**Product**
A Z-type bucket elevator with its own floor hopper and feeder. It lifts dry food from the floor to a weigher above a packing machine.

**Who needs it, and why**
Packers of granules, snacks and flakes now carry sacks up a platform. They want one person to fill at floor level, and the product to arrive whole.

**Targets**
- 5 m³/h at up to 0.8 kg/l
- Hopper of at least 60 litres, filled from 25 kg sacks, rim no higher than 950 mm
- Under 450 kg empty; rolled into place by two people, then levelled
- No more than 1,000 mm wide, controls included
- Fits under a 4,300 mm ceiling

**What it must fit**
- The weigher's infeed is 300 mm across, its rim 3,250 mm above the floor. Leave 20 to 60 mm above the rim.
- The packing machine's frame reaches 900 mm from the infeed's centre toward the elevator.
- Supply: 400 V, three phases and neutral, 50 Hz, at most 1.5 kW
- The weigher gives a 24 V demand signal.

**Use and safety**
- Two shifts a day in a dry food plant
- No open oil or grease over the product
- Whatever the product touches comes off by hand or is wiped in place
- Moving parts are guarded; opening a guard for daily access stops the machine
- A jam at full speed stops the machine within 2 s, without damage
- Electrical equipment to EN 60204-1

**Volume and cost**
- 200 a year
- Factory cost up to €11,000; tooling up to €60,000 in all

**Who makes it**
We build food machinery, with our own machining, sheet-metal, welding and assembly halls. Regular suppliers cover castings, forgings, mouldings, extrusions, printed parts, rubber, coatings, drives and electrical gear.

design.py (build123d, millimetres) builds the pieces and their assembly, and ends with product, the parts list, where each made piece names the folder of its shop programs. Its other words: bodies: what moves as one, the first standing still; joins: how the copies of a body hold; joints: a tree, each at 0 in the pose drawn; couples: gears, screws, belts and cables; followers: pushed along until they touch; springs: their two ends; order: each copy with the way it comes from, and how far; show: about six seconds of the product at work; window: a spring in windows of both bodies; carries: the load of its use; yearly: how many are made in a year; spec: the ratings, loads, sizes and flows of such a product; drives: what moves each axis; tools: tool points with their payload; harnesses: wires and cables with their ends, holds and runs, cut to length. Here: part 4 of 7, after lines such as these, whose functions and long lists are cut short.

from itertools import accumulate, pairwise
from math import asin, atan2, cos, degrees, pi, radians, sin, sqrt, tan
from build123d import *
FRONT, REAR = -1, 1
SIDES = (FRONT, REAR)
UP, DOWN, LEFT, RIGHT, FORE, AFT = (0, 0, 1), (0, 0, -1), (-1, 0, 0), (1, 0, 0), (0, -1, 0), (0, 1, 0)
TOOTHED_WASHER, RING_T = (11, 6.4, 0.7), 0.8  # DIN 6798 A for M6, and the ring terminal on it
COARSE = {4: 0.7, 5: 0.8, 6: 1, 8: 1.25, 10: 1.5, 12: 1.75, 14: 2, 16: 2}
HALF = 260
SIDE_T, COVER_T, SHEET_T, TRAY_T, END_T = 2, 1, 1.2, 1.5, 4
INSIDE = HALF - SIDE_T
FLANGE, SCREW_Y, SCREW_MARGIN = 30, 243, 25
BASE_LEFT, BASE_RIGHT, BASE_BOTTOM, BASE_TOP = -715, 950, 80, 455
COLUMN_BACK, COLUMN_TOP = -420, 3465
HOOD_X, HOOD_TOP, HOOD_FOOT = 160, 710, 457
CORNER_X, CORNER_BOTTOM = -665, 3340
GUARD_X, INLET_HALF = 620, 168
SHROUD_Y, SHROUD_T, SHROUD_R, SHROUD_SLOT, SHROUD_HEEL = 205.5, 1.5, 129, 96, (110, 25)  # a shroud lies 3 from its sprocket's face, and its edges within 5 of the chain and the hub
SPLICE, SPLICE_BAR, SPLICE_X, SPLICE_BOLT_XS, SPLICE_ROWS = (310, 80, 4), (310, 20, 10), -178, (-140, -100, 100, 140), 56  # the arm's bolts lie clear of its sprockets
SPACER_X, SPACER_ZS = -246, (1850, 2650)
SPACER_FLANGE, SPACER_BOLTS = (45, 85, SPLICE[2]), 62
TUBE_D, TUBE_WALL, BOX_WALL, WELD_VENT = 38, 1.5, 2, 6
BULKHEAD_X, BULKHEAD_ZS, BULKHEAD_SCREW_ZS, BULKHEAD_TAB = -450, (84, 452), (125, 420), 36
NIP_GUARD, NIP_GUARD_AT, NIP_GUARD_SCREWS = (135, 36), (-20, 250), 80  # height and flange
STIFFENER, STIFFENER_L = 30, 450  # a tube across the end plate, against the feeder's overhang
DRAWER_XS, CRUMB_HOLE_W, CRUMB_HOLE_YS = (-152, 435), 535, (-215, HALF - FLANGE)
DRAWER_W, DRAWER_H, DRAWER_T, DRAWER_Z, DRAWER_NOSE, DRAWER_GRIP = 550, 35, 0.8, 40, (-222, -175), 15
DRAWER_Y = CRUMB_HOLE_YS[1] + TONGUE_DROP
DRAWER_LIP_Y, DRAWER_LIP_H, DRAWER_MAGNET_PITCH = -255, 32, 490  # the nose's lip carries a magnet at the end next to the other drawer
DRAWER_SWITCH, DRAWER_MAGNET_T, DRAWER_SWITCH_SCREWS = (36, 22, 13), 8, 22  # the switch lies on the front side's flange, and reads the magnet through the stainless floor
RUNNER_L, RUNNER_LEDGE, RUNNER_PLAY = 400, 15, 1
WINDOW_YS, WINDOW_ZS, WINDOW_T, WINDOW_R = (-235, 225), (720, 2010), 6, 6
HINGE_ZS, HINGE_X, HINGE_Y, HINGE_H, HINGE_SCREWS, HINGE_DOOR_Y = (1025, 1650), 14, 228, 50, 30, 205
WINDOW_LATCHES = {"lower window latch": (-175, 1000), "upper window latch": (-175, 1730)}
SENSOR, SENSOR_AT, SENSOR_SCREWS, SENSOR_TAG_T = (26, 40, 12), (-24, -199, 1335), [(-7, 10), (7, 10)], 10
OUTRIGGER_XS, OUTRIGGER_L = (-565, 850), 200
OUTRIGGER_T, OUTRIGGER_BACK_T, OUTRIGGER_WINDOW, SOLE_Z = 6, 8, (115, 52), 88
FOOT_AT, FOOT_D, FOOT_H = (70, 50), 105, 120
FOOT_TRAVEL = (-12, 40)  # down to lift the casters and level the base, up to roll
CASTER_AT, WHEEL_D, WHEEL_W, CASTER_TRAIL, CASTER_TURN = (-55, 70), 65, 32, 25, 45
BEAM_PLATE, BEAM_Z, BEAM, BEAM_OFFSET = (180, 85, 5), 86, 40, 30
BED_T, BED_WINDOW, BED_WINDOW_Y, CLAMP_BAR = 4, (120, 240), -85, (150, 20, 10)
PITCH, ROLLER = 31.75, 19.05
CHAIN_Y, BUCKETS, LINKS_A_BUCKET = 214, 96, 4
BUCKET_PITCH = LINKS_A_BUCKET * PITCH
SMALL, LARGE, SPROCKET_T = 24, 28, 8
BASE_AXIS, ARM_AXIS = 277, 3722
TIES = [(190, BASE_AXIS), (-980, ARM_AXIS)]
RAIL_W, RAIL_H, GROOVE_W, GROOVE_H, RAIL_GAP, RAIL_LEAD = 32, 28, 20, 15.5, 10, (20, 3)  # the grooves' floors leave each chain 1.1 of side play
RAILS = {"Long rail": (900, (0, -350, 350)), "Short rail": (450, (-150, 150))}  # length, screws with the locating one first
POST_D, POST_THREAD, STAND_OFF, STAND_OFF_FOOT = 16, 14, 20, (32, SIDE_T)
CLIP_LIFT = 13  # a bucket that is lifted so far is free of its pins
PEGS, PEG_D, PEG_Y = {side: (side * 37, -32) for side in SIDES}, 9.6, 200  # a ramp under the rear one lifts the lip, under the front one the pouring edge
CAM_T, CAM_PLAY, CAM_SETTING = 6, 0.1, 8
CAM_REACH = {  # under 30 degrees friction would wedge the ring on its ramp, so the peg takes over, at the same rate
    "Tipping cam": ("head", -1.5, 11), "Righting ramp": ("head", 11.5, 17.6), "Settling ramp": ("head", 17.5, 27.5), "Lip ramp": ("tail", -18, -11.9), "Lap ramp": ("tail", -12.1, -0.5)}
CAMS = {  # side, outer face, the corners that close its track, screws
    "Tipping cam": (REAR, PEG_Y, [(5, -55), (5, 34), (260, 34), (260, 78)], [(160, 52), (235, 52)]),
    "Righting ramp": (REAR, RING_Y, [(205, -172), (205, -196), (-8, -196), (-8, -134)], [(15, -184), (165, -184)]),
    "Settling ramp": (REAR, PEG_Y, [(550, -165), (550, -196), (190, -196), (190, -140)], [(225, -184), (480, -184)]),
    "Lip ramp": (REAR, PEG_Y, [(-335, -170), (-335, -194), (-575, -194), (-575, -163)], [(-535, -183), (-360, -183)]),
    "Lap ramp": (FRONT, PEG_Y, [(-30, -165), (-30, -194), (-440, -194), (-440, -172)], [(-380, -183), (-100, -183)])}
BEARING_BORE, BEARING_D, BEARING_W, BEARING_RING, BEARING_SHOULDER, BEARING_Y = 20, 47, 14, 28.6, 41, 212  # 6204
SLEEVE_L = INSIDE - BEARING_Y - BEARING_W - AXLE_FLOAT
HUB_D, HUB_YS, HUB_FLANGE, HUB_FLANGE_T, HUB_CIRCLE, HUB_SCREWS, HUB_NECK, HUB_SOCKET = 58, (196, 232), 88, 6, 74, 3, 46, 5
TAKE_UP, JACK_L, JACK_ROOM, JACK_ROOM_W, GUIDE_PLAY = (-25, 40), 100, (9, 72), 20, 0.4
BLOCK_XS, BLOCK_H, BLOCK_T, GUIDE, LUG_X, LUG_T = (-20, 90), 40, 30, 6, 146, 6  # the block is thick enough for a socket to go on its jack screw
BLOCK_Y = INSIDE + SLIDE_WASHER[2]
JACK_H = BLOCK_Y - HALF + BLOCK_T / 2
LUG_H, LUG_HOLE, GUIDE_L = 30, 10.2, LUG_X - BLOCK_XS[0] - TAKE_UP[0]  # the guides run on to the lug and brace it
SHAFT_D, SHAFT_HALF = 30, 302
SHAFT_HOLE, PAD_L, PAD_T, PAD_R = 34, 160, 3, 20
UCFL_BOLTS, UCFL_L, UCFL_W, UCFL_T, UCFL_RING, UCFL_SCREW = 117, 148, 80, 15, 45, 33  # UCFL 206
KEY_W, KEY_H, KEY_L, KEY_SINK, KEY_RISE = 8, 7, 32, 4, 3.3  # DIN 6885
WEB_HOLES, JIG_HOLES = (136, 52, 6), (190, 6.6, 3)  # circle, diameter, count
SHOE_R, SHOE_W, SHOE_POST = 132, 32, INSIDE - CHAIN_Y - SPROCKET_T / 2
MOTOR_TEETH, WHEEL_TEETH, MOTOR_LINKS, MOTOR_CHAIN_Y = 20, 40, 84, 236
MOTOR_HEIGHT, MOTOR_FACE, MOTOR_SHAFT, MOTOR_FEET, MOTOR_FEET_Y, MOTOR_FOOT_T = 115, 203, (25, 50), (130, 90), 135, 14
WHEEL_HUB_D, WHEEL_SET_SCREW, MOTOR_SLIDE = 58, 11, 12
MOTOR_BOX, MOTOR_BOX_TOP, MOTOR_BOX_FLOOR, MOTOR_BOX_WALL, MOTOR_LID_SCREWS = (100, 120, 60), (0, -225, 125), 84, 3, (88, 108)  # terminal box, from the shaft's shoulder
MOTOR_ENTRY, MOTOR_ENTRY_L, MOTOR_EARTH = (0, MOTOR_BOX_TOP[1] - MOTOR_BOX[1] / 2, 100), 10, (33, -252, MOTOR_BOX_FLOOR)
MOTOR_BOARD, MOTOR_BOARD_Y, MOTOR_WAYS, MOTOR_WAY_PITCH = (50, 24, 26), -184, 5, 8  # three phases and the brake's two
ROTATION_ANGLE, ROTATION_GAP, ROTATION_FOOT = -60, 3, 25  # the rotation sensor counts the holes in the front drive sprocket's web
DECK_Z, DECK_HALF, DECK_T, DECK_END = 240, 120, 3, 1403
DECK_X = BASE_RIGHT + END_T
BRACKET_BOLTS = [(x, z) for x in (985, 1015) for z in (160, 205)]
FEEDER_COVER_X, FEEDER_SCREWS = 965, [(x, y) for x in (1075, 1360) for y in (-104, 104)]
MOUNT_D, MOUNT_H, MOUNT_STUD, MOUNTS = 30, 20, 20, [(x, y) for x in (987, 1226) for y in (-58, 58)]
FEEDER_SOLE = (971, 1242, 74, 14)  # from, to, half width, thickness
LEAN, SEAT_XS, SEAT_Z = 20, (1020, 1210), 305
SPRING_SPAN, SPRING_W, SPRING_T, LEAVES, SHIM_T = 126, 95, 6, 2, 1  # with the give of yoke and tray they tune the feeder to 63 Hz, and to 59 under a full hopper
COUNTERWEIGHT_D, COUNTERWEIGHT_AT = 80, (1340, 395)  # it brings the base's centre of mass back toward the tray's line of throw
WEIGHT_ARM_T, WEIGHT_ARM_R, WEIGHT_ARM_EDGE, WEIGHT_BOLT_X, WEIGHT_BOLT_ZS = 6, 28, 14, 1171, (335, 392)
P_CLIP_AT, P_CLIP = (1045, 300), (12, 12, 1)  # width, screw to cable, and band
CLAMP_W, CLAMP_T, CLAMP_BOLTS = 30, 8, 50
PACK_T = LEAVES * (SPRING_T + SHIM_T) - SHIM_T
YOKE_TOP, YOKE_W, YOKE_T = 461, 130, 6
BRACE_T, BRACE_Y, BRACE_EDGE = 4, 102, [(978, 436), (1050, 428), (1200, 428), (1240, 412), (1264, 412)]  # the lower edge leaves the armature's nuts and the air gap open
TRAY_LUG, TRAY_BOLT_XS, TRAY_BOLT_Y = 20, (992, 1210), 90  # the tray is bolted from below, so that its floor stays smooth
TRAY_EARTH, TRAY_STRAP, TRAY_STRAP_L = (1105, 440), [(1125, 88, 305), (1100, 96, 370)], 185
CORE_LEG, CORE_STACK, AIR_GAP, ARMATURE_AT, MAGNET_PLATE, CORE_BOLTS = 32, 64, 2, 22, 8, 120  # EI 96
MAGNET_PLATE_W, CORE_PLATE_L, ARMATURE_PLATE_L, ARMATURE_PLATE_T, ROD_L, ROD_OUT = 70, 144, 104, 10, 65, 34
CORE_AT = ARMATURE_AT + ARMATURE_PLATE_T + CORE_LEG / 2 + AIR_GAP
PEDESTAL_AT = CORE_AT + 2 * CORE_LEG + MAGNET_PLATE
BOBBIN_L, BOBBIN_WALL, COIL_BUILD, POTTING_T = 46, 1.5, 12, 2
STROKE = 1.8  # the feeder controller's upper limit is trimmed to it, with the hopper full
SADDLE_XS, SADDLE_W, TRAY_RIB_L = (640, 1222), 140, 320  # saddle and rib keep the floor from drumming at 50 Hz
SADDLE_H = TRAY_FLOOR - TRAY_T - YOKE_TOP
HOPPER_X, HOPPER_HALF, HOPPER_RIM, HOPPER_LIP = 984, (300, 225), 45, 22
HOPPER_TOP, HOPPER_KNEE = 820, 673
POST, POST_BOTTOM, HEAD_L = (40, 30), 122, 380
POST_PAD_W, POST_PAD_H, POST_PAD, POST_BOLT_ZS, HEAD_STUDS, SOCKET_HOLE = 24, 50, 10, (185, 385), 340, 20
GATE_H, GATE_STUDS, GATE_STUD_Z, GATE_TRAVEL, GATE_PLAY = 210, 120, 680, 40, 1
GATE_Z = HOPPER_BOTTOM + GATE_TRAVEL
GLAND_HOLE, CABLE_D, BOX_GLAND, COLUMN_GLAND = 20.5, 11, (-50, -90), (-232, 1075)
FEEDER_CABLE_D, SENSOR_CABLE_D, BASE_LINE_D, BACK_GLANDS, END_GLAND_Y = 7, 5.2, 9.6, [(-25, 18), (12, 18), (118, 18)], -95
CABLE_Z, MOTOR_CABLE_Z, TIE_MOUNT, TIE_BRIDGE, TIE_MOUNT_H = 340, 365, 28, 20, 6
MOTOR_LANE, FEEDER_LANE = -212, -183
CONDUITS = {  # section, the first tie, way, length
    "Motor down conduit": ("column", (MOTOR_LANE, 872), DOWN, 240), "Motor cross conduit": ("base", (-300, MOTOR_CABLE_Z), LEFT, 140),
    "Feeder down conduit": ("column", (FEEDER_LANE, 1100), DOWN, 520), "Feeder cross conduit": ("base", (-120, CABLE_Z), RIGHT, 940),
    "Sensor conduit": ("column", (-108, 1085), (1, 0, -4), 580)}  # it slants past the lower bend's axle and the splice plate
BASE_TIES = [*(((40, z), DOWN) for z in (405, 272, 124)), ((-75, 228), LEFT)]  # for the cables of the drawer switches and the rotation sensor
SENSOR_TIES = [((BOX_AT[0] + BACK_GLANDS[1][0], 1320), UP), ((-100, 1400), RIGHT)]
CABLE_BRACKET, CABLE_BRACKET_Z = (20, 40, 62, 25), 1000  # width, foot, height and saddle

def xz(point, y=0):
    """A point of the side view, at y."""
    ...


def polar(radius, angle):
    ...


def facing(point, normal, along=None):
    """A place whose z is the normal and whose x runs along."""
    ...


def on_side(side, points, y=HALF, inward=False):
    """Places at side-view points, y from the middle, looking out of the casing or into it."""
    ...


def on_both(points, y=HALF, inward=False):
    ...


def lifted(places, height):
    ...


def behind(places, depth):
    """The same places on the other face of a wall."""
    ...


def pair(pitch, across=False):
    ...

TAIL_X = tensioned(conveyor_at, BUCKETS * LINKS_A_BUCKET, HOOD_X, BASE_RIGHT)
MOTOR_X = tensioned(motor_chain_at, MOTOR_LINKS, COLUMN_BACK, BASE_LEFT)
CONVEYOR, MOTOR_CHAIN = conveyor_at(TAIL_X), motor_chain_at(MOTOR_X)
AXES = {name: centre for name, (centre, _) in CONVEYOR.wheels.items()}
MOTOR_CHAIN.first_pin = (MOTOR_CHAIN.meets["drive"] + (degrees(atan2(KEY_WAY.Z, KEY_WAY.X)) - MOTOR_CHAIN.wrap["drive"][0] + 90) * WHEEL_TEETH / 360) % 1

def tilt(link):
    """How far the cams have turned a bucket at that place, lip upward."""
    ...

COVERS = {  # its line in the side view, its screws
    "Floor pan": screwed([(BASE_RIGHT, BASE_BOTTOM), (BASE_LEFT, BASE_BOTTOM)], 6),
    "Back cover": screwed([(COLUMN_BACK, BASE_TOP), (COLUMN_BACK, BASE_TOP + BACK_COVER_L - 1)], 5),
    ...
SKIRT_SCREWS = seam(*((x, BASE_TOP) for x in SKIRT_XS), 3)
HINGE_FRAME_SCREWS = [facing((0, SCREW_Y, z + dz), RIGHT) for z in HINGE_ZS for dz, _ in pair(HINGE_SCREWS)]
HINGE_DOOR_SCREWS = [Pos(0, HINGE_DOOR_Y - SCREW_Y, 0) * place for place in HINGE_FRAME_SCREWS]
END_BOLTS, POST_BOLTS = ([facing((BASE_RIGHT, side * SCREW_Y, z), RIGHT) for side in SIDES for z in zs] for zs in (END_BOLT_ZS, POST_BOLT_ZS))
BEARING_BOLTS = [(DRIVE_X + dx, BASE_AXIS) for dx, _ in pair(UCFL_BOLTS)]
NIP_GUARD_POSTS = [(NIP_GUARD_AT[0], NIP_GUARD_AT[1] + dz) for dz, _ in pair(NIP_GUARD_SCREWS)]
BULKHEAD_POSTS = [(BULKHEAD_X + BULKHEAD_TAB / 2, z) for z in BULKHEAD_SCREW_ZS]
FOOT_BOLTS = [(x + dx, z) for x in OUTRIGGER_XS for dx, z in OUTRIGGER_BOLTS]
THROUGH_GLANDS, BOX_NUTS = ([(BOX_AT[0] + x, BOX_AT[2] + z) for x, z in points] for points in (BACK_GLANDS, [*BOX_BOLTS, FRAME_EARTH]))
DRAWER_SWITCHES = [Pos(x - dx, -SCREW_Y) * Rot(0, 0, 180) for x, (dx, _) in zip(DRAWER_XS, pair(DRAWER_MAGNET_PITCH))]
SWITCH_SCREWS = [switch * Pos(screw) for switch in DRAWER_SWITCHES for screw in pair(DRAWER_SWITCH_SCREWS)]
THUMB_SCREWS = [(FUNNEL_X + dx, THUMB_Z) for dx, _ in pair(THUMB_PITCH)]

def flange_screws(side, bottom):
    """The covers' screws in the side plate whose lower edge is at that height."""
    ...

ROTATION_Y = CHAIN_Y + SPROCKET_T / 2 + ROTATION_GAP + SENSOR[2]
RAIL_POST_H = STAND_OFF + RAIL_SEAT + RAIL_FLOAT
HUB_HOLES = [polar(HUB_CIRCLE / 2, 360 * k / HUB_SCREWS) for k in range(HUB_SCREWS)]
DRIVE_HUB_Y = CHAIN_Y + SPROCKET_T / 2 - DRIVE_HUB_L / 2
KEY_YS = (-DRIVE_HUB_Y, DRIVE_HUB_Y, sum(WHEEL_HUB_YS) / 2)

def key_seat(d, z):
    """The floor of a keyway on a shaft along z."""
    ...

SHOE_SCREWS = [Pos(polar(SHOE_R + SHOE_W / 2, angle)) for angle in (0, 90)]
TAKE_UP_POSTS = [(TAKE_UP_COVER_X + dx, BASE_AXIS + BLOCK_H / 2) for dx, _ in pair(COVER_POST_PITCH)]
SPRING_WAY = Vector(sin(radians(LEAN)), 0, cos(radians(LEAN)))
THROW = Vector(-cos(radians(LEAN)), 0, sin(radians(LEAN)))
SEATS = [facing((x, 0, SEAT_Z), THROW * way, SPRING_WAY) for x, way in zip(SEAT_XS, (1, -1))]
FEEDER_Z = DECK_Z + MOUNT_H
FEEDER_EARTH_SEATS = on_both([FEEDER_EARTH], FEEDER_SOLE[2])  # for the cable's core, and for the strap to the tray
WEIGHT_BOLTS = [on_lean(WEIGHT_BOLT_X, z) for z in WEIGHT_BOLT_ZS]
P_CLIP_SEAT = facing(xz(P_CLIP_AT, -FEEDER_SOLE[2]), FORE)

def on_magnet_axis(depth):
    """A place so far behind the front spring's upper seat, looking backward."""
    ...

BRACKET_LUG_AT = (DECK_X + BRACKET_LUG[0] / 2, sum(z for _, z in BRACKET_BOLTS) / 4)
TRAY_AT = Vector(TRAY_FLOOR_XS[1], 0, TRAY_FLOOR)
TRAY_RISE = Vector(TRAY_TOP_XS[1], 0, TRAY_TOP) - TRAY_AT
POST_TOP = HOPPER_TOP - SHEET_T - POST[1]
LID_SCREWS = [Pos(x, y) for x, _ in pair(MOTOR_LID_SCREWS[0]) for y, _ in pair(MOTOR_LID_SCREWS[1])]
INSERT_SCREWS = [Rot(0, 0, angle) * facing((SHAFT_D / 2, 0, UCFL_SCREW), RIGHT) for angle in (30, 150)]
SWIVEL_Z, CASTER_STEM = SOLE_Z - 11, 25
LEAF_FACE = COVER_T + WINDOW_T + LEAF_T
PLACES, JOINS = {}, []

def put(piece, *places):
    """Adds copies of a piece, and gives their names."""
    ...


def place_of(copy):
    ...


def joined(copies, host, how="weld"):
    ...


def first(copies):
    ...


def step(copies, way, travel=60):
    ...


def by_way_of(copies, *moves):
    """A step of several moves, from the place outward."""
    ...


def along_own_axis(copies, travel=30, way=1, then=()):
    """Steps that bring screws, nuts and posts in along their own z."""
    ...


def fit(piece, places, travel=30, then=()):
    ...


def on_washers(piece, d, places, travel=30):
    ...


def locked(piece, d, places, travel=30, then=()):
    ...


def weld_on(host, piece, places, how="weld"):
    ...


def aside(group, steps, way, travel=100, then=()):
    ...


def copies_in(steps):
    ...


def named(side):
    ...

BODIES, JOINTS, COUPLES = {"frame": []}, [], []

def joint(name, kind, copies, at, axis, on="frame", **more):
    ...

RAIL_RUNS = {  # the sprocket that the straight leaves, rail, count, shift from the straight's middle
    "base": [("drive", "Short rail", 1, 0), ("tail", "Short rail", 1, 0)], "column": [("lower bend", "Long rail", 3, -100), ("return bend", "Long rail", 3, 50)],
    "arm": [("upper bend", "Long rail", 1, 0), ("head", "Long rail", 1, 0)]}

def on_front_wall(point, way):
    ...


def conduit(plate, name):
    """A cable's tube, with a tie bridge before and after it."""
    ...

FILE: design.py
def screwed_cam(name, way, travel=60, screw="Sunk screw M6x16"):
    (side, y, _, screws), axis = CAMS[name], Vector(*AXES[CAM_REACH[name][0]])
    return step(put(name, Pos(xz(axis, side * (y - CAM_T)))), way, travel) + fit(screw, on_side(side, [axis + Vector(*at) for at in screws], y - CAM_T, inward=True))


def side_with_rails(section, side, bottom, welded_on):
    """A side plate with what is welded to it, and then its rails, cams and keeper shoe."""
    plate = put(f"{section.capitalize()} side {named(side)}", Pos(0, side * HALF, bottom))
    pressing = along_own_axis(joined(put("Clinch nut M5", *behind(flange_screws(side, bottom), SIDE_T)), plate, "press"), 5, then=[(0, -side * FLANGE, 0)])
    welding, screwing = welded_on(plate, side), []
    for wheel, rail, count, shift in RAIL_RUNS[section]:
        (start, heading, run), (length, screws) = CONVEYOR.straight[wheel], RAILS[rail]
        middles = [start + polar(run / 2 + shift + (k - (count - 1) / 2) * (length + RAIL_GAP), heading) for k in range(count)]
        feet = [facing(xz(middle, side * INSIDE), (0, -side, 0), xz(polar(1, heading))) for middle in middles]
        posts = [foot * Pos(x, 0) for foot in feet for x in screws]
        welding += weld_on(plate, "Rail post", posts)
        screwing += fit(rail, lifted(feet, STAND_OFF)) + fit("Flanged screw M6x16", lifted(posts, RAIL_POST_H))
    for name, (cam_side, y, _, screws) in CAMS.items():
        wheel = CAM_REACH[name][0]
        if (section, side) == ("arm" if wheel == "head" else "base", cam_side):
            posts = on_side(side, [Vector(*AXES[wheel]) + Vector(*screw) for screw in screws], INSIDE, inward=True)
            welding += weld_on(plate, "Cam post" if y == PEG_Y else "Ramp post", posts)
            if name not in ("Tipping cam", "Righting ramp"):
                screwing += screwed_cam(name, (0, -side, 0))
    if section == "base":
        axis = facing(xz(AXES["drive"], side * INSIDE), (0, -side, 0), DOWN if side == FRONT else LEFT)
        posts = [axis * screw for screw in SHOE_SCREWS]
        welding += weld_on(plate, "Shoe post", posts)
        screwing += fit("Keeper shoe", lifted([axis], SHOE_POST)) + fit("Sunk screw M6x16", lifted(posts, SHOE_POST + SPROCKET_T))
    if side == FRONT:
        welding += [s for name in CONDUITS if CONDUITS[name][0] == section for s in conduit(plate, name)] + (base_sensors(plate) if section == "base" else [])
    return aside(f"{section} {named(side)}", first(plate) + pressing + welding + screwing, (0, side, 0), 120)


def splice_bar(plate, side, z, row):
    return weld_on(plate, "Splice bar", on_side(side, [(SPLICE_X, z + row * SPLICE_ROWS / 2)], INSIDE, inward=True))


ROTATION_SEAT, base_ties = facing(xz(Vector(*AXES["drive"]) + polar(WEB_HOLES[0] / 2, ROTATION_ANGLE), -ROTATION_Y), AFT, UP), []


def base_sensors(plate):
    """The rotation sensor and both drawers' switches, with the tie bridges for their cables."""
    base_ties.extend(weld_on(plate, "Tie bridge", [on_front_wall(*tie) for tie in BASE_TIES]))
    return (base_ties + weld_on(plate, "Rotation bracket", [ROTATION_SEAT]) + fit("Rotation sensor", [ROTATION_SEAT])
            + fit("Screw M4x12", [ROTATION_SEAT * Pos(*screw, SENSOR[2] - 4) for screw in SENSOR_SCREWS])
            + fit("Drawer switch", lifted(DRAWER_SWITCHES, BASE_BOTTOM + SIDE_T)) + fit("Screw M4x12", behind(SWITCH_SCREWS, -BASE_BOTTOM)))  # set with threadlocker

def base_fittings(plate, side):
    lug = joined(put("Take-up lug", *on_side(side, [(TAIL_X + LUG_X, BASE_AXIS)])), plate)
    guides = joined(put("Take-up guide", *on_side(side, [(TAIL_X + LUG_X - GUIDE_L / 2, BASE_AXIS + dz) for dz, _ in pair(BLOCK_H + GUIDE_PLAY + GUIDE)])), plate)
    pad = joined(put("Bearing pad", *on_side(side, [AXES["drive"]], INSIDE, inward=True)), plate)
    return (aside(f"{named(side)} bearing pad", first(pad) + weld_on(pad, "Weld nut M14", on_side(side, BEARING_BOLTS, INSIDE - PAD_T, inward=True)), (0, -side, 0))
            + (weld_on(plate, "Chain guard", on_side(side, [AXES["drive"]], INSIDE, inward=True)) if side == REAR else [])
            + weld_on(plate, "Stand-off", on_side(side, NIP_GUARD_POSTS + BULKHEAD_POSTS, INSIDE, inward=True)) + splice_bar(plate, side, BASE_TOP, -1)
            + weld_on(plate, "Weld nut M8", behind([p for p in END_BOLTS + POST_BOLTS if p.position.Y * side > 0], SIDE_T))
            + along_own_axis(lug) + along_own_axis(joined(guides, lug)) + weld_on(plate, "Cover post", on_side(side, TAKE_UP_POSTS)))


def gland(piece, places, wall, then=()):
    return fit(piece, places, then=then) + fit("Gland nut", behind(places, wall), 150)


SENSOR_SEAT, EARTHS, sensor_ties = facing(SENSOR_AT, RIGHT), {}, []


def earth_point(name, seat, host=None, then=(), nut="Nut M6"):
    """The steps of a toothed washer, on a stud if there is a host to weld it to, and those of the nut or screw that clamps a ring terminal on it."""
    washer = fit("Toothed washer", [seat], 20)
    EARTHS[name] = copies_in(washer)[0]
    return (weld_on(host, "Earth stud", [seat]) if host else []) + washer, fit(nut if host else "Screw M6x12", lifted([seat], TOOTHED_WASHER[2] + RING_T), 20, then)


def column_fittings(plate, side):
    steps = (splice_bar(plate, side, BASE_TOP, 1) + splice_bar(plate, side, COLUMN_TOP, -1)
             + weld_on(plate, "Spacer pad", on_side(side, [(SPACER_X, z) for z in SPACER_ZS], INSIDE, inward=True)))
    if side == FRONT:
        steps += gland("Cable gland", on_side(side, [COLUMN_GLAND]), SIDE_T) + weld_on(plate, "Clinch nut M6", on_side(side, BOX_NUTS, INSIDE, inward=True), "press")
        steps += step(joined(put("Sensor bracket", SENSOR_SEAT), plate), AFT)
        sensor_ties.extend(weld_on(plate, "Tie bridge", [on_front_wall(*tie) for tie in SENSOR_TIES]))
        steps += sensor_ties + weld_on(plate, "Cable bracket", [on_front_wall((COLUMN_GLAND[0], CABLE_BRACKET_Z), DOWN)])
    return steps


def arm_fittings(plate, side):
    return splice_bar(plate, side, COLUMN_TOP, 1) + weld_on(plate, "Clinch nut M6", on_side(side, THUMB_SCREWS, INSIDE, inward=True), "press")


def cross_member(end_piece, x, z):
    """A tube between two end plates, which is let down between the sides."""
    tube = put("Spacer tube", *on_side(FRONT, [(SPACER_X, z)], INSIDE - SPLICE_BAR[2] - SPLICE[2], inward=True))
    ends = joined(put(end_piece, *on_both([(x, z)], INSIDE - SPLICE_BAR[2], inward=True)), tube)
    return aside(f"cross member {z}", first(tube) + along_own_axis(ends, way=-1), UP, COLUMN_TOP - z + 150 if z in SPACER_ZS else 150)


def on_cross_member(points):
    return on_both(points, INSIDE - SPLICE_BAR[2] - SPLICE[2], inward=True)


def splice_bolts(z, row):
    """At the column's foot, the right-hand pairs come through the open back and slide in behind the lower bend's sprockets."""
    left, right = (on_cross_member([(SPLICE_X + x, z + row * SPLICE_ROWS / 2) for x in xs]) for xs in (SPLICE_BOLT_XS[:2], SPLICE_BOLT_XS[2:]))
    steps = fit("Bolt M8x12", left, 80)
    if (z, row) != (BASE_TOP, 1):
        return steps + fit("Bolt M8x12", right, 80)
    for side, places in zip(SIDES, (right[:2], right[2:])):
        steps += fit("Bolt M8x12", places, 13, [(0, 0, 30), (-200, 0, 0), (0, -side * 70, 0), (-300, 0, 0)])
    return steps


# ---- Idlers: two sprockets on a tube, which turns on a fixed axle
SHAFTS = {"drive": ("drive shaft", "Drive sprocket-2")}  # its joint and its rear sprocket


def idler(name, on="frame"):
    middle = CONVEYOR.wheel_place(name)
    ends = [middle, middle * Rot(180, 0, 0)]
    tube = put("Idler tube", middle * Pos(0, 0, -HUB_YS[0] - HUB_SOCKET))
    hubs, axle = joined(put("Idler hub", *lifted(ends, CHAIN_Y)), tube), put("Idler axle", middle)  # the hubs are welded on a mandrel through both seats
    sprockets = put(f"Idler sprocket {abs(CONVEYOR.wheels[name][1])}", *lifted(ends, CHAIN_Y))
    screws = fit("Flanged screw M6x14", [end * Pos(hole) for end in lifted(ends, CHAIN_Y + SPROCKET_T / 2) for hole in HUB_HOLES])  # set with threadlocker
    inner, outer = (put(f"Bearing {ring} ring", *lifted(ends, BEARING_Y)) for ring in ("inner", "outer"))
    clips, sleeves = put("Circlip", *lifted(ends, BEARING_Y + BEARING_W)), put("Axle sleeve", *lifted(ends, INSIDE - SLEEVE_L))
    JOINS.extend([ring, hub, how] for rings, how in ((outer, "press"), (clips, "snap")) for ring, hub in zip(rings, hubs))
    BODIES[on] += axle + inner + sleeves
    joint(f"{name} idler", "hinge", tube + hubs + sprockets + copies_in(screws) + outer + clips, middle.position, FORE, on)
    teeth, SHAFTS[name] = CONVEYOR.wheels[name][1], (f"{name} idler", sprockets[1])
    COUPLES.append({"follows": f"{name} idler", "drive": "drive shaft", "ratio": SMALL / teeth, "between": [sprockets[0], "Drive sprocket-1"], "belt": "Conveyor chain-1", "crossed": teeth < 0})
    return aside(f"{name} idler", first(tube) + along_own_axis(hubs) + along_own_axis(sprockets) + screws + step(axle, FORE, 2 * HALF)
                 + along_own_axis(inner + outer, 60) + along_own_axis(clips, 40) + along_own_axis(sleeves, 40), FORE, 2 * HALF)


def tie_bar(point):
    return step(put("Tie bar", facing(xz(point), FORE)), FORE, 2 * HALF)


def axle_bolts(*points):
    return on_washers("Bolt M10x20", 10, on_both(points))


# ---- Take-up
RUN_BACK = 360 * (TAKE_UP[1] + 1) / COARSE[10]
blocks = put("Take-up block", *on_both([AXES["tail"]], BLOCK_Y))
tail_bolts = put("Bolt M10x50", *on_both([AXES["tail"]], BLOCK_Y + BLOCK_T))
take_up = fit("Slide washer", on_both([AXES["tail"]], INSIDE)) + along_own_axis(blocks) + along_own_axis(tail_bolts, 50)
joint("take-up", "slide", copies_in(take_up), xz(AXES["tail"]), RIGHT, range=list(TAKE_UP), after={f"{named(side)} jack locknut": RUN_BACK for side in SIDES})
for side, block in zip(SIDES, blocks):
    lug_face = facing((TAIL_X + LUG_X + LUG_T, side * (HALF + JACK_H), BASE_AXIS), RIGHT)
    jack = put("Jack screw", lug_face)
    collar = joined(put("Nut M10", *behind([lug_face], LUG_T + 0.3)), jack)  # tacked on, so that the screw both pulls and pushes
    joint(f"{named(side)} jack screw", "hinge", jack + collar, lug_face.position, RIGHT)
    COUPLES.append({"follows": f"{named(side)} jack screw", "drive": "take-up", "ratio": -360 / COARSE[10], "between": [jack[0], block]})
    locknut = put("Locknut M10", lug_face * Pos(0, 0, BLOCK_XS[1] - LUG_X - LUG_T))
    joint(f"{named(side)} jack locknut", "screw", locknut, lug_face.position, RIGHT, f"{named(side)} jack screw", pitch=COARSE[10], range=[0, RUN_BACK])
    take_up += step(collar + locknut, (0, side, 0)) + along_own_axis(jack, JACK_L + 5)

# ---- Drive shaft and gearmotor
shaft_at, motor_shaft_at = CONVEYOR.wheel_place("drive"), MOTOR_CHAIN.wheel_place("motor")


def set_screw(shaft, d, y):
    """It bears on the key, and is set with threadlocker."""
    return fit("Set screw M6x10", [shaft * key_seat(d, -y) * Pos(0, 0, KEY_H + 10)])


def keyed_wheel(pieces, shaft, d, screw_side):
    wheel = [copy for piece in pieces for copy in put(piece, shaft * Pos(0, 0, -MOTOR_CHAIN_Y))]
    return fit("Key", [shaft * key_seat(d, -KEY_YS[2])]) + step(wheel, AFT, 100) + set_screw(shaft, d, MOTOR_CHAIN_Y + screw_side * WHEEL_SET_SCREW)


drive_shaft = first(put("Drive shaft", shaft_at))
for side, end in zip(SIDES, (shaft_at, shaft_at * Rot(180, 0, 0))):
    hub = put("Drive hub", end * Pos(0, 0, DRIVE_HUB_Y))
    drive_shaft += (fit("Key", [shaft_at * key_seat(SHAFT_D, -side * DRIVE_HUB_Y)])
                    + aside(f"{named(side)} drive sprocket", first(hub) + weld_on(hub, "Drive sprocket", lifted([end], CHAIN_Y)), (0, side, 0), 130)
                    + set_screw(shaft_at, SHAFT_D, side * (DRIVE_HUB_Y - SPROCKET_T / 2)))
drive_shaft += keyed_wheel(["Chain wheel"], shaft_at, SHAFT_D, FRONT)
housings = put("Flange bearing housing", *on_both([AXES["drive"]]))
inserts = put("Flange bearing insert", *on_both([AXES["drive"]], HALF + 2))
insert_screws = fit("Set screw M6x6", lifted([place_of(insert) * screw for insert in inserts for screw in INSERT_SCREWS], 6), 12)
joint("drive shaft", "hinge", copies_in(drive_shaft + insert_screws) + inserts, shaft_at.position, FORE)

motor = first(put("Gearmotor", Pos(0, MOTOR_FACE, 0) * Pos(motor_shaft_at.position)) + put("Gearmotor shaft", motor_shaft_at * Pos(0, 0, -MOTOR_FACE)))
motor += keyed_wheel(["Torque limiter", "Motor sprocket"], motor_shaft_at, MOTOR_SHAFT[0], REAR)
joint("motor", "hinge", copies_in(motor)[1:], motor_shaft_at.position + Vector(0, MOTOR_FACE, 0), FORE)
motor_at = place_of("Gearmotor-1")
motor_washer, motor_lid = earth_point("motor earth", motor_at * Pos(MOTOR_EARTH))
motor += fit("Terminal board", [motor_at * Pos(0, MOTOR_BOARD_Y, MOTOR_BOX_FLOOR)], 50) + fit("Motor gland", [motor_at * facing(MOTOR_ENTRY, FORE)]) + motor_washer
motor_lid += fit("Terminal lid", [motor_at * Pos(MOTOR_BOX_TOP)]) + fit("Screw M4x12", lifted([motor_at * Pos(MOTOR_BOX_TOP) * screw for screw in LID_SCREWS], MOTOR_BOX_WALL))
COUPLES.append({"follows": "motor", "drive": "drive shaft", "ratio": WHEEL_TEETH / MOTOR_TEETH, "between": ["Motor sprocket-1", "Chain wheel-1"], "belt": "Motor chain-1"})
motor_feet = [Pos(MOTOR_X + x, MOTOR_FEET_Y + y, BEAM_Z + BEAM) for x, _ in pair(MOTOR_FEET[0]) for y, _ in pair(MOTOR_FEET[1])]
motor = (aside("gearmotor", motor, FORE, 27, [(0, 0, 400)]) + fit("Motor clamp bar", behind([Pos(MOTOR_FEET[0] / 2, 0) * foot for foot in motor_feet[:2]], BED_T), 50)
         + locked("Bolt M10x30", 10, lifted(motor_feet, MOTOR_FOOT_T), 250))

# ---- Base
beams, outriggers = [], []
for x, outward in zip(OUTRIGGER_XS, (-1, 1)):
    ends = on_both([(x, BEAM_Z + BEAM_PLATE[1] / 2)], INSIDE, inward=True)
    beam = put("Motor bed", Pos(x, 0, BEAM_Z + BEAM)) if outward < 0 else put("Floor beam", facing((x + BEAM_OFFSET, INSIDE - BEAM_PLATE[2], BEAM_Z + BEAM / 2), FORE))
    plates = joined(put("Beam plate", Pos(0, BEAM_PLATE[2] - 2 * INSIDE, 0) * ends[1], ends[1]), beam)
    beams += aside(f"beam {x}", first(beam) + step(plates[:1], FORE) + step(plates[1:], AFT), FORE, 2 * HALF)
    for side in SIDES:
        corner, hand = f"{named(side)} {'left' if outward < 0 else 'right'}", outward * side
        back = Pos(x, side * HALF, 0) * Rot(0, 0, 0 if side == REAR else 180)
        foot_at, caster_at = (Pos((back * Pos(hand * u, v)).position) for u, v in (FOOT_AT, CASTER_AT))
        plate = put("Outrigger back", back)
        sole = joined(put("Outrigger sole", back * Pos(0, OUTRIGGER_BACK_T, SOLE_Z + OUTRIGGER_T / 2) * Rot(0, 0 if hand > 0 else 180, 0)), plate)
        shell = joined(joined(put("Outrigger shell", back), plate), sole)
        welding = first(sole) + weld_on(sole, "Weld nut M16", lifted([foot_at, caster_at], SOLE_Z + OUTRIGGER_T)) + step(plate, UP, 120) + step(shell, (0, side, 0), 120)
        for end in (-1, 1):
            welding += step(joined(put("Outrigger cheek", Pos(end * (OUTRIGGER_L - SIDE_T) / 2, 0) * back), shell), (end, 0, 0))
        foot = put("Levelling foot", foot_at) + put("Locknut M16", *behind([foot_at], -SOLE_Z))
        fork_at = caster_at * Rot(0, 0, CASTER_TURN)
        wheel_at = fork_at * facing((-CASTER_TRAIL, 0, WHEEL_D / 2), FORE)
        stem, fork, wheel = put("Caster stem", *lifted([caster_at], SOLE_Z)), put("Caster fork", fork_at), put("Caster wheel", wheel_at)
        down, up = (360 * travel / COARSE[16] for travel in FOOT_TRAVEL)
        joint(f"{corner} foot", "screw", foot[:1], foot_at.position + Vector(0, 0, SOLE_Z), UP, pitch=COARSE[16], range=[down, up], after={f"{corner} locknut": up})
        joint(f"{corner} locknut", "screw", foot[1:], foot_at.position + Vector(0, 0, SOLE_Z), DOWN, f"{corner} foot", pitch=COARSE[16], range=[0, up])
        joint(f"{corner} swivel", "hinge", fork, caster_at.position + Vector(0, 0, SWIVEL_Z), UP)
        joint(f"{corner} wheel", "hinge", wheel, wheel_at.position, Plane(wheel_at).z_dir, f"{corner} swivel")
        outriggers += aside(f"{corner} outrigger", welding + step(stem + fork + wheel, DOWN) + aside(f"{corner} foot", first(foot[:1]) + step(foot[1:], UP, 90), DOWN), (0, side, 0))

base = (side_with_rails("base", REAR, BASE_BOTTOM, base_fittings) + beams + tie_bar(TIES[0]) + idler("tail", "take-up") + aside("drive shaft", drive_shaft, FORE, 2 * HALF)
        + step(put("Nip guard", Pos(xz(NIP_GUARD_AT))) + put("Motor bulkhead", Pos(BULKHEAD_X, 0) * Rot(0, 0, 90)), FORE, 2 * HALF)
        + side_with_rails("base", FRONT, BASE_BOTTOM, base_fittings) + axle_bolts(TIES[0]) + take_up
        + along_own_axis(housings + inserts, 60) + on_washers("Bolt M14x35", 14, on_both(BEARING_BOLTS, HALF + UCFL_T), 40) + insert_screws + outriggers
        + fit("Screw M6x12", on_both(NIP_GUARD_POSTS + BULKHEAD_POSTS, INSIDE - STAND_OFF - COVER_T, inward=True)))
for row in (FOOT_BOLTS[0::2], FOOT_BOLTS[1::2]):
    base += fit("Bolt M8x16", on_both(row, INSIDE - BEAM_PLATE[2], inward=True), 90)
base += cross_member("Splice plate", SPLICE_X, BASE_TOP) + splice_bolts(BASE_TOP, -1)
motor_tie, feeder_tie = (weld_on(["Splice plate-1"], "Tie bridge", lifted([on_front_wall((lane, BASE_TOP), DOWN)], SPLICE_BAR[2] + SPLICE[2])) for lane in (MOTOR_LANE, FEEDER_LANE))
base += motor_tie + feeder_tie

# ---- Column and arm
column = side_with_rails("column", REAR, BASE_TOP, column_fittings) + idler("lower bend") + side_with_rails("column", FRONT, BASE_TOP, column_fittings) + axle_bolts(AXES["lower bend"])
for z in SPACER_ZS:
    column += cross_member("Spacer flange", SPACER_X, z) + fit("Bolt M8x12", on_cross_member([(SPACER_X, z + dz) for dz, _ in pair(SPACER_BOLTS)]), 80)
column += cross_member("Splice plate", SPLICE_X, COLUMN_TOP) + splice_bolts(COLUMN_TOP, -1)
column += step(put("Interlock sensor", SENSOR_SEAT), AFT) + fit("Screw M4x12", [SENSOR_SEAT * Pos(*screw, SENSOR[2] - 4) for screw in SENSOR_SCREWS])
arm = (side_with_rails("arm", REAR, COLUMN_TOP, arm_fittings) + tie_bar(TIES[1]) + idler("head") + idler("upper bend") + idler("return bend")
       + screwed_cam("Tipping cam", LEFT, 600, "Flanged screw M6x14") + side_with_rails("arm", FRONT, COLUMN_TOP, arm_fittings) + axle_bolts(AXES["head"], TIES[1], AXES["upper bend"], AXES["return bend"]))

# ---- Chains and buckets
# The chains are threaded first, and each bucket is clipped down over its two pins.
STRAIGHTS = {"return bend": "conveyor", "drive": "lower return", "tail": "loading run", "lower bend": "rising run", "upper bend": "upper run", "head": "upper return"}
HANGING_IN = [
    (15, 15, [(0, 120)], RIGHT), (14, 11, [(-20, 0)], UP), (10, 9, [(-20, 0)], DOWN), (8, 7, [(-20, 0)], UP), (6, 6, [(0, 50), (50, 0)], UP), (5, 5, [(-20, 0)], DOWN), (4, 4, [], LEFT),
    (47, 47, [], UP), (48, 48, [(20, 0)], UP), (49, 49, [(0, 30)], RIGHT), (46, 46, [(-20, 0)], UP), (45, 45, [(0, 60), (100, 0)], UP), (44, 44, [(0, 170), (50, 0)], UP),
    (43, 43, [(-60, 0), (0, 450)], LEFT), (42, 42, [(0, 60), (70, 0), (0, 390)], LEFT), (41, 41, [(0, 34), (190, 0), (0, 380)], LEFT), (40, 40, [(0, 60), (190, 0), (0, 240)], LEFT),
    (39, 39, [(0, 90)], LEFT), (38, 16, [], LEFT), (50, 51, [], RIGHT), (52, 56, [], UP), (57, 58, [(0, 70)], RIGHT), (59, 59, [(0, 100)], RIGHT), (60, 85, [], RIGHT), (86, 96, [], UP),
    (3, 2, [], LEFT), (1, 1, [], UP)]


def station(number):
    return xz(CONVEYOR.point(LINKS_A_BUCKET * (number - 1)))


def counted(start, end):
    return range(start, end + 1) if start <= end else range(start, end - 1, -1)


def carrier(number):
    """What carries the pins at that station to the next, and the sprocket that sets its pace."""
    near = 0.15
    for wheel, (_, wrapped) in CONVEYOR.wrap.items():
        past = CONVEYOR.past(wheel, LINKS_A_BUCKET * (number - 1))
        if wrapped - near <= past <= wrapped + CONVEYOR.straight[wheel][2] / PITCH - LINKS_A_BUCKET + near:
            return STRAIGHTS[wheel], wheel
        if near - LINKS_A_BUCKET < past < wrapped - near:
            return "head idler" if wheel == "head" else f"bend station {number}", wheel


chains = put("Conveyor chain", *[Pos(xz(AXES["drive"], side * CHAIN_Y)) for side in SIDES])
pins, FOLLOWERS = [], []
for number in counted(1, BUCKETS):
    link, here, onward, (body, wheel) = LINKS_A_BUCKET * (number - 1), station(number), station(number + 1) - station(number), carrier(number)
    bucket, pivots = put("Bucket", Pos(here) * Rot(0, -tilt(link), 0)), put("Chain pin", *on_both([(here.X, here.Z)], CHAIN_Y, inward=True))
    if body not in BODIES:
        travel, (shaft, sprocket) = BUCKET_PITCH if body in STRAIGHTS.values() else round(onward.length, 1), SHAFTS[wheel]
        joint(body, "slide", [], here, xz(polar(1, CONVEYOR.straight[wheel][1])) if body in STRAIGHTS.values() else onward.normalized(), range=[0, travel])
        if body == "conveyor":
            COUPLES.insert(0, {"follows": "drive shaft", "drive": body, "ratio": 360 / (SMALL * PITCH), "between": [pivots[1], SHAFTS["drive"][1]], "belt": chains[1]})
        else:
            COUPLES.append({"follows": body, "drive": shaft, "ratio": travel * CONVEYOR.wheels[wheel][1] / (360 * LINKS_A_BUCKET), "between": [sprocket, pivots[1]], "belt": chains[1]})
    BODIES[body] += pivots
    pins += joined(pivots, bucket, "snap")
    cams = [f"{name}-1" for name, (at, start, end) in CAM_REACH.items() if start - LINKS_A_BUCKET + 0.3 < CONVEYOR.past(at, link) < end]
    if cams:
        toward, (carried, spare) = 1 if "Lap ramp-1" in cams else -1, (360 / SMALL, 1) if body == "head idler" else (0, 5)
        tilts = [tilt(link + k / 4) - carried * k / 4 for k in counted(0, 4 * LINKS_A_BUCKET)]
        swing = (min(tilts) - spare, max(0, *tilts)) if toward > 0 else (min(0, *tilts), max(tilts) + spare)
        joint(f"bucket {number}", "hinge", bucket, here, FORE, body, range=[end - tilt(link) for end in swing])
        FOLLOWERS.append({"joint": f"bucket {number}", "between": bucket + cams, "toward": toward})
    else:
        joint(f"bucket {number}", "hinge", bucket, here, FORE, body, slack=True)
conveyor = [{"put": chains + pins, "in_place": "threaded"}]
for start, end, moves, way in HANGING_IN:
    for bucket in (f"Bucket-{number}" for number in counted(start, end)):
        conveyor += by_way_of([bucket], Plane(place_of(bucket)).z_dir * CLIP_LIFT, *map(xz, moves), Vector(way) * 450)
conveyor += screwed_cam("Righting ramp", DOWN)


# ---- End plate and feeder
end_plate = put("End plate", facing((BASE_RIGHT, 0, (BASE_BOTTOM + BASE_TOP) / 2), RIGHT))
lugs = joined(put("Bracket lug", *on_both([BRACKET_LUG_AT], DECK_HALF - DECK_T, inward=True)), end_plate)
end_tie = weld_on(end_plate, "Tie bridge", [facing((BASE_RIGHT, END_GLAND_Y - 95, CABLE_Z), LEFT)])
stiffener = joined(put("End stiffener", facing((BASE_RIGHT - STIFFENER / 2, STIFFENER_L / 2, BRACKET_LUG_AT[1]), FORE)), end_plate)
feed_end = (aside("end plate", first(end_plate) + step(lugs, RIGHT) + step(stiffener, LEFT) + end_tie + gland("Feeder gland", [facing((DECK_X, END_GLAND_Y, CABLE_Z), RIGHT)], END_T), RIGHT)
            + locked("Bolt M8x16", 8, lifted(END_BOLTS, END_T))
            + step(put("Feeder bracket", Pos(DECK_X, 0, DECK_Z)), RIGHT, 100) + locked("Bolt M8x16", 8, on_both(BRACKET_BOLTS, DECK_HALF)))

core, core_plate = put("Magnet core", on_magnet_axis(CORE_AT)), put("Core plate", on_magnet_axis(PEDESTAL_AT - MAGNET_PLATE))
bobbin_at = CORE_AT + 1.5 * CORE_LEG - BOBBIN_L
bobbin = joined(put("Bobbin", on_magnet_axis(bobbin_at)), core, "glue")  # varnished together
coil = joined(put("Magnet coil", on_magnet_axis(bobbin_at + BOBBIN_WALL)), bobbin, "glue")
potting = joined(put("Coil potting", place_of(coil[0])), coil, "glue")
magnet = first(core_plate) + step(joined(core, core_plate), THROW) + aside("coil", first(bobbin) + [{"put": coil, "in_place": "wound"}, {"put": potting, "in_place": "poured"}], THROW)
armature_plate = put("Armature plate", on_magnet_axis(ARMATURE_AT))
rod_seats = [SEATS[0] * Pos(SPRING_SPAN, y) for y, _ in pair(CLAMP_BOLTS)]
armature = (first(armature_plate) + weld_on(armature_plate, "Armature", [on_magnet_axis(ARMATURE_AT + ARMATURE_PLATE_T)]) + fit("Armature rod", lifted(rod_seats, ROD_OUT))
            + fit("Nut M8", lifted(rod_seats, -ARMATURE_AT), 70) + step(put("Nut M8", *behind(rod_seats, YOKE_T)), THROW))
yoke = put("Spring yoke", Pos(SEAT_XS[0], 0, YOKE_TOP))
braces = [copy for side in SIDES for copy in joined(put(f"Yoke brace {named(side)}", place_of(yoke[0])), yoke)]
yoke_nuts = weld_on(yoke, "Weld nut M8", behind([SEATS[1] * Pos(SPRING_SPAN, y) for y, _ in pair(CLAMP_BOLTS)], YOKE_T))
tray_stud, tray_nut = earth_point("tray earth", *on_side(REAR, [TRAY_EARTH], YOKE_W / 2 + BRACE_T), braces[1:], nut="Nyloc nut M6")
yoke = first(yoke) + yoke_nuts + step(braces[:1], FORE) + step(braces[1:], AFT) + tray_stud + aside("armature", armature, -THROW, 45)
shaken, springs, leaves = copies_in(yoke + tray_nut), [], []
for seat, reach in zip(SEATS, (40, 25)):
    for k in range(LEAVES):
        layer = seat * Pos(0, 0, k * (SPRING_T + SHIM_T))
        leaf = put("Leaf spring", layer * Pos(SPRING_SPAN / 2, 0))
        packing = put("Spring shim" if k < LEAVES - 1 else "Spring clamp", *lifted([layer, layer * Pos(SPRING_SPAN, 0)], SPRING_T))
        leaves.append({"copy": leaf[0], "from": ["frame", list((layer * Pos(0, 0, SPRING_T / 2)).position)], "to": ["tray", list((layer * Pos(SPRING_SPAN, 0, SPRING_T / 2)).position)]})
        springs += along_own_axis(leaf, reach) + along_own_axis(packing, reach)
        shaken += packing[1:]
    lower, upper = ([seat * Pos(x, y, PACK_T + CLAMP_T) for y, _ in pair(CLAMP_BOLTS)] for x in (0, SPRING_SPAN))
    upper = locked("Nut M8" if seat is SEATS[0] else "Bolt M8x40", 8, upper, 42)
    springs += locked("Bolt M8x40", 8, lower, 42) + upper
    shaken += copies_in(upper)
trough = put("Tray", Pos(TRAY_AT))
tray_bolts = [Pos(x, 0, YOKE_TOP) * Rot(0, 0, turn) * Pos(0, TRAY_BOLT_Y) for x in TRAY_BOLT_XS for turn in (0, 180)]
saddle = joined(put("Tray saddle", Pos(SADDLE_XS[0], 0, YOKE_TOP)), trough)
rib = joined(joined(put("Tray rib", facing((SADDLE_XS[0], 0, YOKE_TOP + SADDLE_H / 2), LEFT)), trough), saddle)
tray_lugs = joined(joined(put("Tray lug", *tray_bolts), saddle), trough)
back_way = Vector(TRAY_RISE.Z, 0, -TRAY_RISE.X).normalized()
tray = (aside("tray", first(trough) + weld_on(trough, "Tray back", [facing(TRAY_AT + back_way * 0.4, back_way, TRAY_RISE)])
              + step(saddle, DOWN) + step(tray_lugs, DOWN) + along_own_axis(rib), UP)
        + locked("Bolt M8x20", 8, behind(tray_bolts, BRACE_T), 25))
joint("tray", "slide", shaken + copies_in(tray), on_magnet_axis(CORE_AT).position, THROW, range=[-STROKE / 2, STROKE / 2])  # the leaves bend, and the base recoils on its rubber mounts by a third of the stroke
mounts = [Pos(x, y, DECK_Z) for x, y in MOUNTS]
weight = put("Counterweight", facing(xz(COUNTERWEIGHT_AT), FORE))
weight_arms = joined(put("Weight arm", *[facing(xz(COUNTERWEIGHT_AT, side * (FEEDER_SOLE[2] + WEIGHT_ARM_T / 2)), FORE) for side in SIDES]), weight)
weight = (aside("counterweight", first(weight) + step(weight_arms[:1], FORE) + step(weight_arms[1:], AFT), RIGHT, 200)
          + locked("Bolt M8x20", 8, on_both(WEIGHT_BOLTS, FEEDER_SOLE[2] + WEIGHT_ARM_T)))
feeder = (first(put("Feeder base", Pos(SEAT_XS[0], 0, FEEDER_Z))) + step(put("Rubber mount", *mounts), DOWN) + aside("magnet", magnet, THROW, 200)
          + locked("Bolt M8x25", 8, [on_magnet_axis(PEDESTAL_AT - MAGNET_PLATE) * Rot(180, 0, 0) * Pos(0, y) for y, _ in pair(CORE_BOLTS)])
          + aside("yoke", yoke, SPRING_WAY) + springs + weight + tray)
wrap = put("Feeder cover", Pos(DECK_END, 0, DECK_Z))
feeder_cover = first(wrap)
for side in SIDES:
    cheek = joined(put(f"Feeder cheek {named(side)}", Pos(DECK_END, side * DECK_HALF, DECK_Z)), wrap)
    nuts = [Pos(x, y, DECK_Z + SHEET_T) for x, y in FEEDER_SCREWS if y * side > 0]
    feeder_cover += aside(f"feeder cheek {named(side)}", first(cheek) + weld_on(cheek, "Clinch nut M5", nuts, "press"), (0, side, 0))
(feeder_washer, feeder_screw), (strap_washer, strap_screw) = map(earth_point, ("feeder earth", "strap earth"), FEEDER_EARTH_SEATS)
feeder = aside("feeder", feeder + strap_washer + strap_screw + tray_nut, UP) + locked("Nut M8", 8, behind(mounts, DECK_T)) + feeder_washer + feeder_screw
feeder += fit("Cable clip", [P_CLIP_SEAT]) + locked("Screw M6x16", 6, lifted([P_CLIP_SEAT], 2 * P_CLIP[2]))
feeder_cover = aside("feeder cover", feeder_cover, RIGHT, 450) + fit("Screw M5x10", behind([Pos(x, y, DECK_Z) for x, y in FEEDER_SCREWS], DECK_T))

# ---- Hopper on its two posts
posts = []
for side in SIDES:
    post, pads = put("Hopper post", Pos(HOPPER_X, side * SCREW_Y, POST_BOTTOM)), [p for p in POST_BOLTS if p.position.Y * side > 0]
    head = joined(put("Post head", facing((HOPPER_X - HEAD_L / 2, side * SCREW_Y, POST_TOP + POST[1] / 2), RIGHT, UP)), post)
    posts += aside(f"{named(side)} post", first(post) + step(head, UP) + step(joined(put("Post pad", *lifted(pads, END_T)), post), LEFT), (0, side, 0))
    posts += locked("Bolt M8x30", 8, lifted(pads, END_T + POST_PAD + BOX_WALL), 80)
rim = Pos(HOPPER_X, 0, HOPPER_TOP)
gate_wall, back_wall, side_walls = put("Hopper gate wall", rim), put("Hopper back", rim), put("Hopper side front", rim) + put("Hopper side rear", rim)
joined(joined(side_walls, gate_wall), back_wall)
rim_corners = []
for k, (end, side) in enumerate([(1, REAR), (-1, REAR), (-1, FRONT), (1, FRONT)]):
    place = rim * Pos(end * HOPPER_HALF[0], side * HOPPER_HALF[1]) * Rot(0, 0, 90 * k)
    top = joined(joined(put("Rim corner", place), [f"Hopper side {named(side)}-1"]), back_wall if end > 0 else gate_wall)
    rim_corners += step(top, UP) + weld_on(top, "Lip corner", [place])
GATE_X = HOPPER_X - HOPPER_HALF[0] - SHEET_T
gate_studs = [facing((GATE_X, y, GATE_STUD_Z), LEFT) for y, _ in pair(GATE_STUDS)]
rim_studs = [facing((HOPPER_X + x, side * SCREW_Y, HOPPER_TOP - SHEET_T), DOWN) for side in SIDES for x, _ in pair(HEAD_STUDS)]
gate, wing_nuts = put("Hopper gate", Pos(GATE_X, 0, GATE_Z)), put("Wing nut", *lifted(gate_studs, SHEET_T))
joint("gate", "slide", gate, (GATE_X, 0, GATE_STUD_Z), UP, range=[-GATE_TRAVEL, GATE_TRAVEL], holds_by=[wing_nuts[0], gate[0]])
hopper = aside("hopper", first(gate_wall) + step(side_walls[:1], FORE) + step(side_walls[1:], AFT) + step(back_wall, RIGHT) + rim_corners
                + weld_on(gate_wall, "Weld stud M6x16", gate_studs) + weld_on(side_walls[:1], "Weld stud M6x35", rim_studs[:2]) + weld_on(side_walls[1:], "Weld stud M6x35", rim_studs[2:])
                + step(gate, LEFT) + along_own_axis(wing_nuts), UP, 350)
hopper += fit("Knurled nut", lifted(rim_studs, POST[1]), 15)


# ---- Window and drawers
def latch(name, kind, place, wall, door, then=()):
    """A quarter-turn latch in a door; its tongue comes last."""
    housing, nut, tongue = put("Latch housing", place), put("Latch nut", *behind([place], wall)), put(f"{kind} latch tongue", place)
    BODIES[door] += housing + nut
    joint(name, "hinge", tongue, place.position, Plane(place).z_dir, door, range=[0, 90], holds_by=tongue + housing)
    return along_own_axis(housing) + along_own_axis(nut) + along_own_axis(tongue, way=-1, then=then)


hinge_pins = [Pos(HINGE_X, HINGE_Y, z) for z in HINGE_ZS]
fixed_leaves = put("Window hinge frame leaf", *hinge_pins)

window = (first(put("Window", Pos(COVER_T, 0, WINDOW_ZS[0]))) + step(put("Window hinge door leaf", *hinge_pins) + fixed_leaves, RIGHT)
          + fit("Screw M5x20", lifted(HINGE_DOOR_SCREWS, LEAF_FACE)) + fit("Nut M5", behind(HINGE_DOOR_SCREWS, -COVER_T)))
tag_at = facing((COVER_T - SENSOR_TAG_T, *SENSOR_AT[1:]), RIGHT)
window += step(put("Interlock tag", tag_at), LEFT) + fit("Screw M4x16", [tag_at * Pos(*screw, SENSOR_TAG_T + WINDOW_T) for screw in SENSOR_SCREWS])
joint("window", "hinge", [copy for copy in copies_in(window) if copy not in fixed_leaves], hinge_pins[0].position, UP, range=[0, 175], after=dict.fromkeys(WINDOW_LATCHES, 90))
window = aside("window", window, RIGHT) + [s for name, at in WINDOW_LATCHES.items() for s in latch(name, "Window", facing((COVER_T + WINDOW_T, *at), RIGHT), WINDOW_T, "window")]

drawers, RUNNERS = [], []
for name, x, lip in zip(("left drawer", "right drawer"), DRAWER_XS, lifted(DRAWER_SWITCHES, DRAWER_Z + DRAWER_LIP_H)):
    face = facing((x, DRAWER_Y, DRAWER_Z + DRAWER_H / 2), AFT)
    drawer = (first(put("Crumb drawer", Pos(x, 0, DRAWER_Z))) + step(put("Drawer magnet", lip * Pos(0, 0, -DRAWER_MAGNET_T)), DOWN)
              + fit("Screw M4x8", [lip * Pos(*screw, DRAWER_T) for screw in pair(DRAWER_SWITCH_SCREWS)]))  # set with threadlocker
    RUNNERS += [Pos(x, DRAWER_Y - DRAWER_T - RUNNER_L / 2, BASE_BOTTOM - COVER_T) * Rot(0, 0, turn) * Pos(DRAWER_W / 2 + RUNNER_PLAY, 0) for turn in (0, 180)]
    joint(name, "slide", copies_in(drawer), face.position, AFT, range=[0, RUNNER_L], after={f"{name} latch": 90}, comes_out=True)
    *lock, tongue = latch(f"{name} latch", "Drawer", facing(face.position, AFT, DOWN), DRAWER_T, name, [(0, -100, 0), (0, 0, BASE_TOP)])
    drawers += aside(name, drawer + lock, AFT, 2 * HALF) + [tongue]


# ---- Covers and funnel
def screwed_cover(name):
    path, screws = COVERS[name]
    cover, way = put(name, Pos(xz(path[0]))), sum((Plane(screw).z_dir for screw in screws), Vector()).normalized()
    if name == "Corner housing":
        cheeks = joined(put("Corner cheek", *[Pos(COLUMN_BACK, side * (HALF - COVER_T / 2), CORNER_BOTTOM) for side in SIDES]), cover)
        steps = aside("corner housing", first(cover) + step(cheeks[:1], FORE) + step(cheeks[1:], AFT), way, 250)
    elif name == "Hood":
        shrouds = joined(put("Nip shroud", *[facing(xz(AXES["lower bend"], side * (SHROUD_Y + SHROUD_T / 2)), FORE) for side in SIDES]), cover)
        steps = aside("hood", first(cover) + step(shrouds[:1], FORE) + step(shrouds[1:], AFT), xz(polar(1, 45)), 2 * HOOD_X)
    elif name == "Floor pan":
        steps = aside("floor pan", first(cover) + step(joined(put("Drawer runner", *RUNNERS), cover), DOWN), DOWN, 30, [(BASE_LEFT - BASE_RIGHT, 0, 0)])
    elif name == "Window panel":
        steps = aside("window panel", first(cover) + window, way) + fit("Screw M5x20", lifted(HINGE_FRAME_SCREWS, LEAF_FACE))
    else:
        steps = step(cover, way)
    return steps + fit("Screw M5x8", lifted(screws, COVER_T), 60)


inlet = (screwed_cover("Tail guard") + [s for side in SIDES for s in fit(f"Inlet skirt {named(side)}", [Pos(GUARD_X, side * HALF, BASE_TOP)], 45, [(HOOD_X, 0, 0)])]
         + fit("Screw M5x8", lifted(SKIRT_SCREWS, COVER_T)))
covers = [s for name in COVERS if name not in ("Tail guard", "Floor pan") for s in screwed_cover(name)]
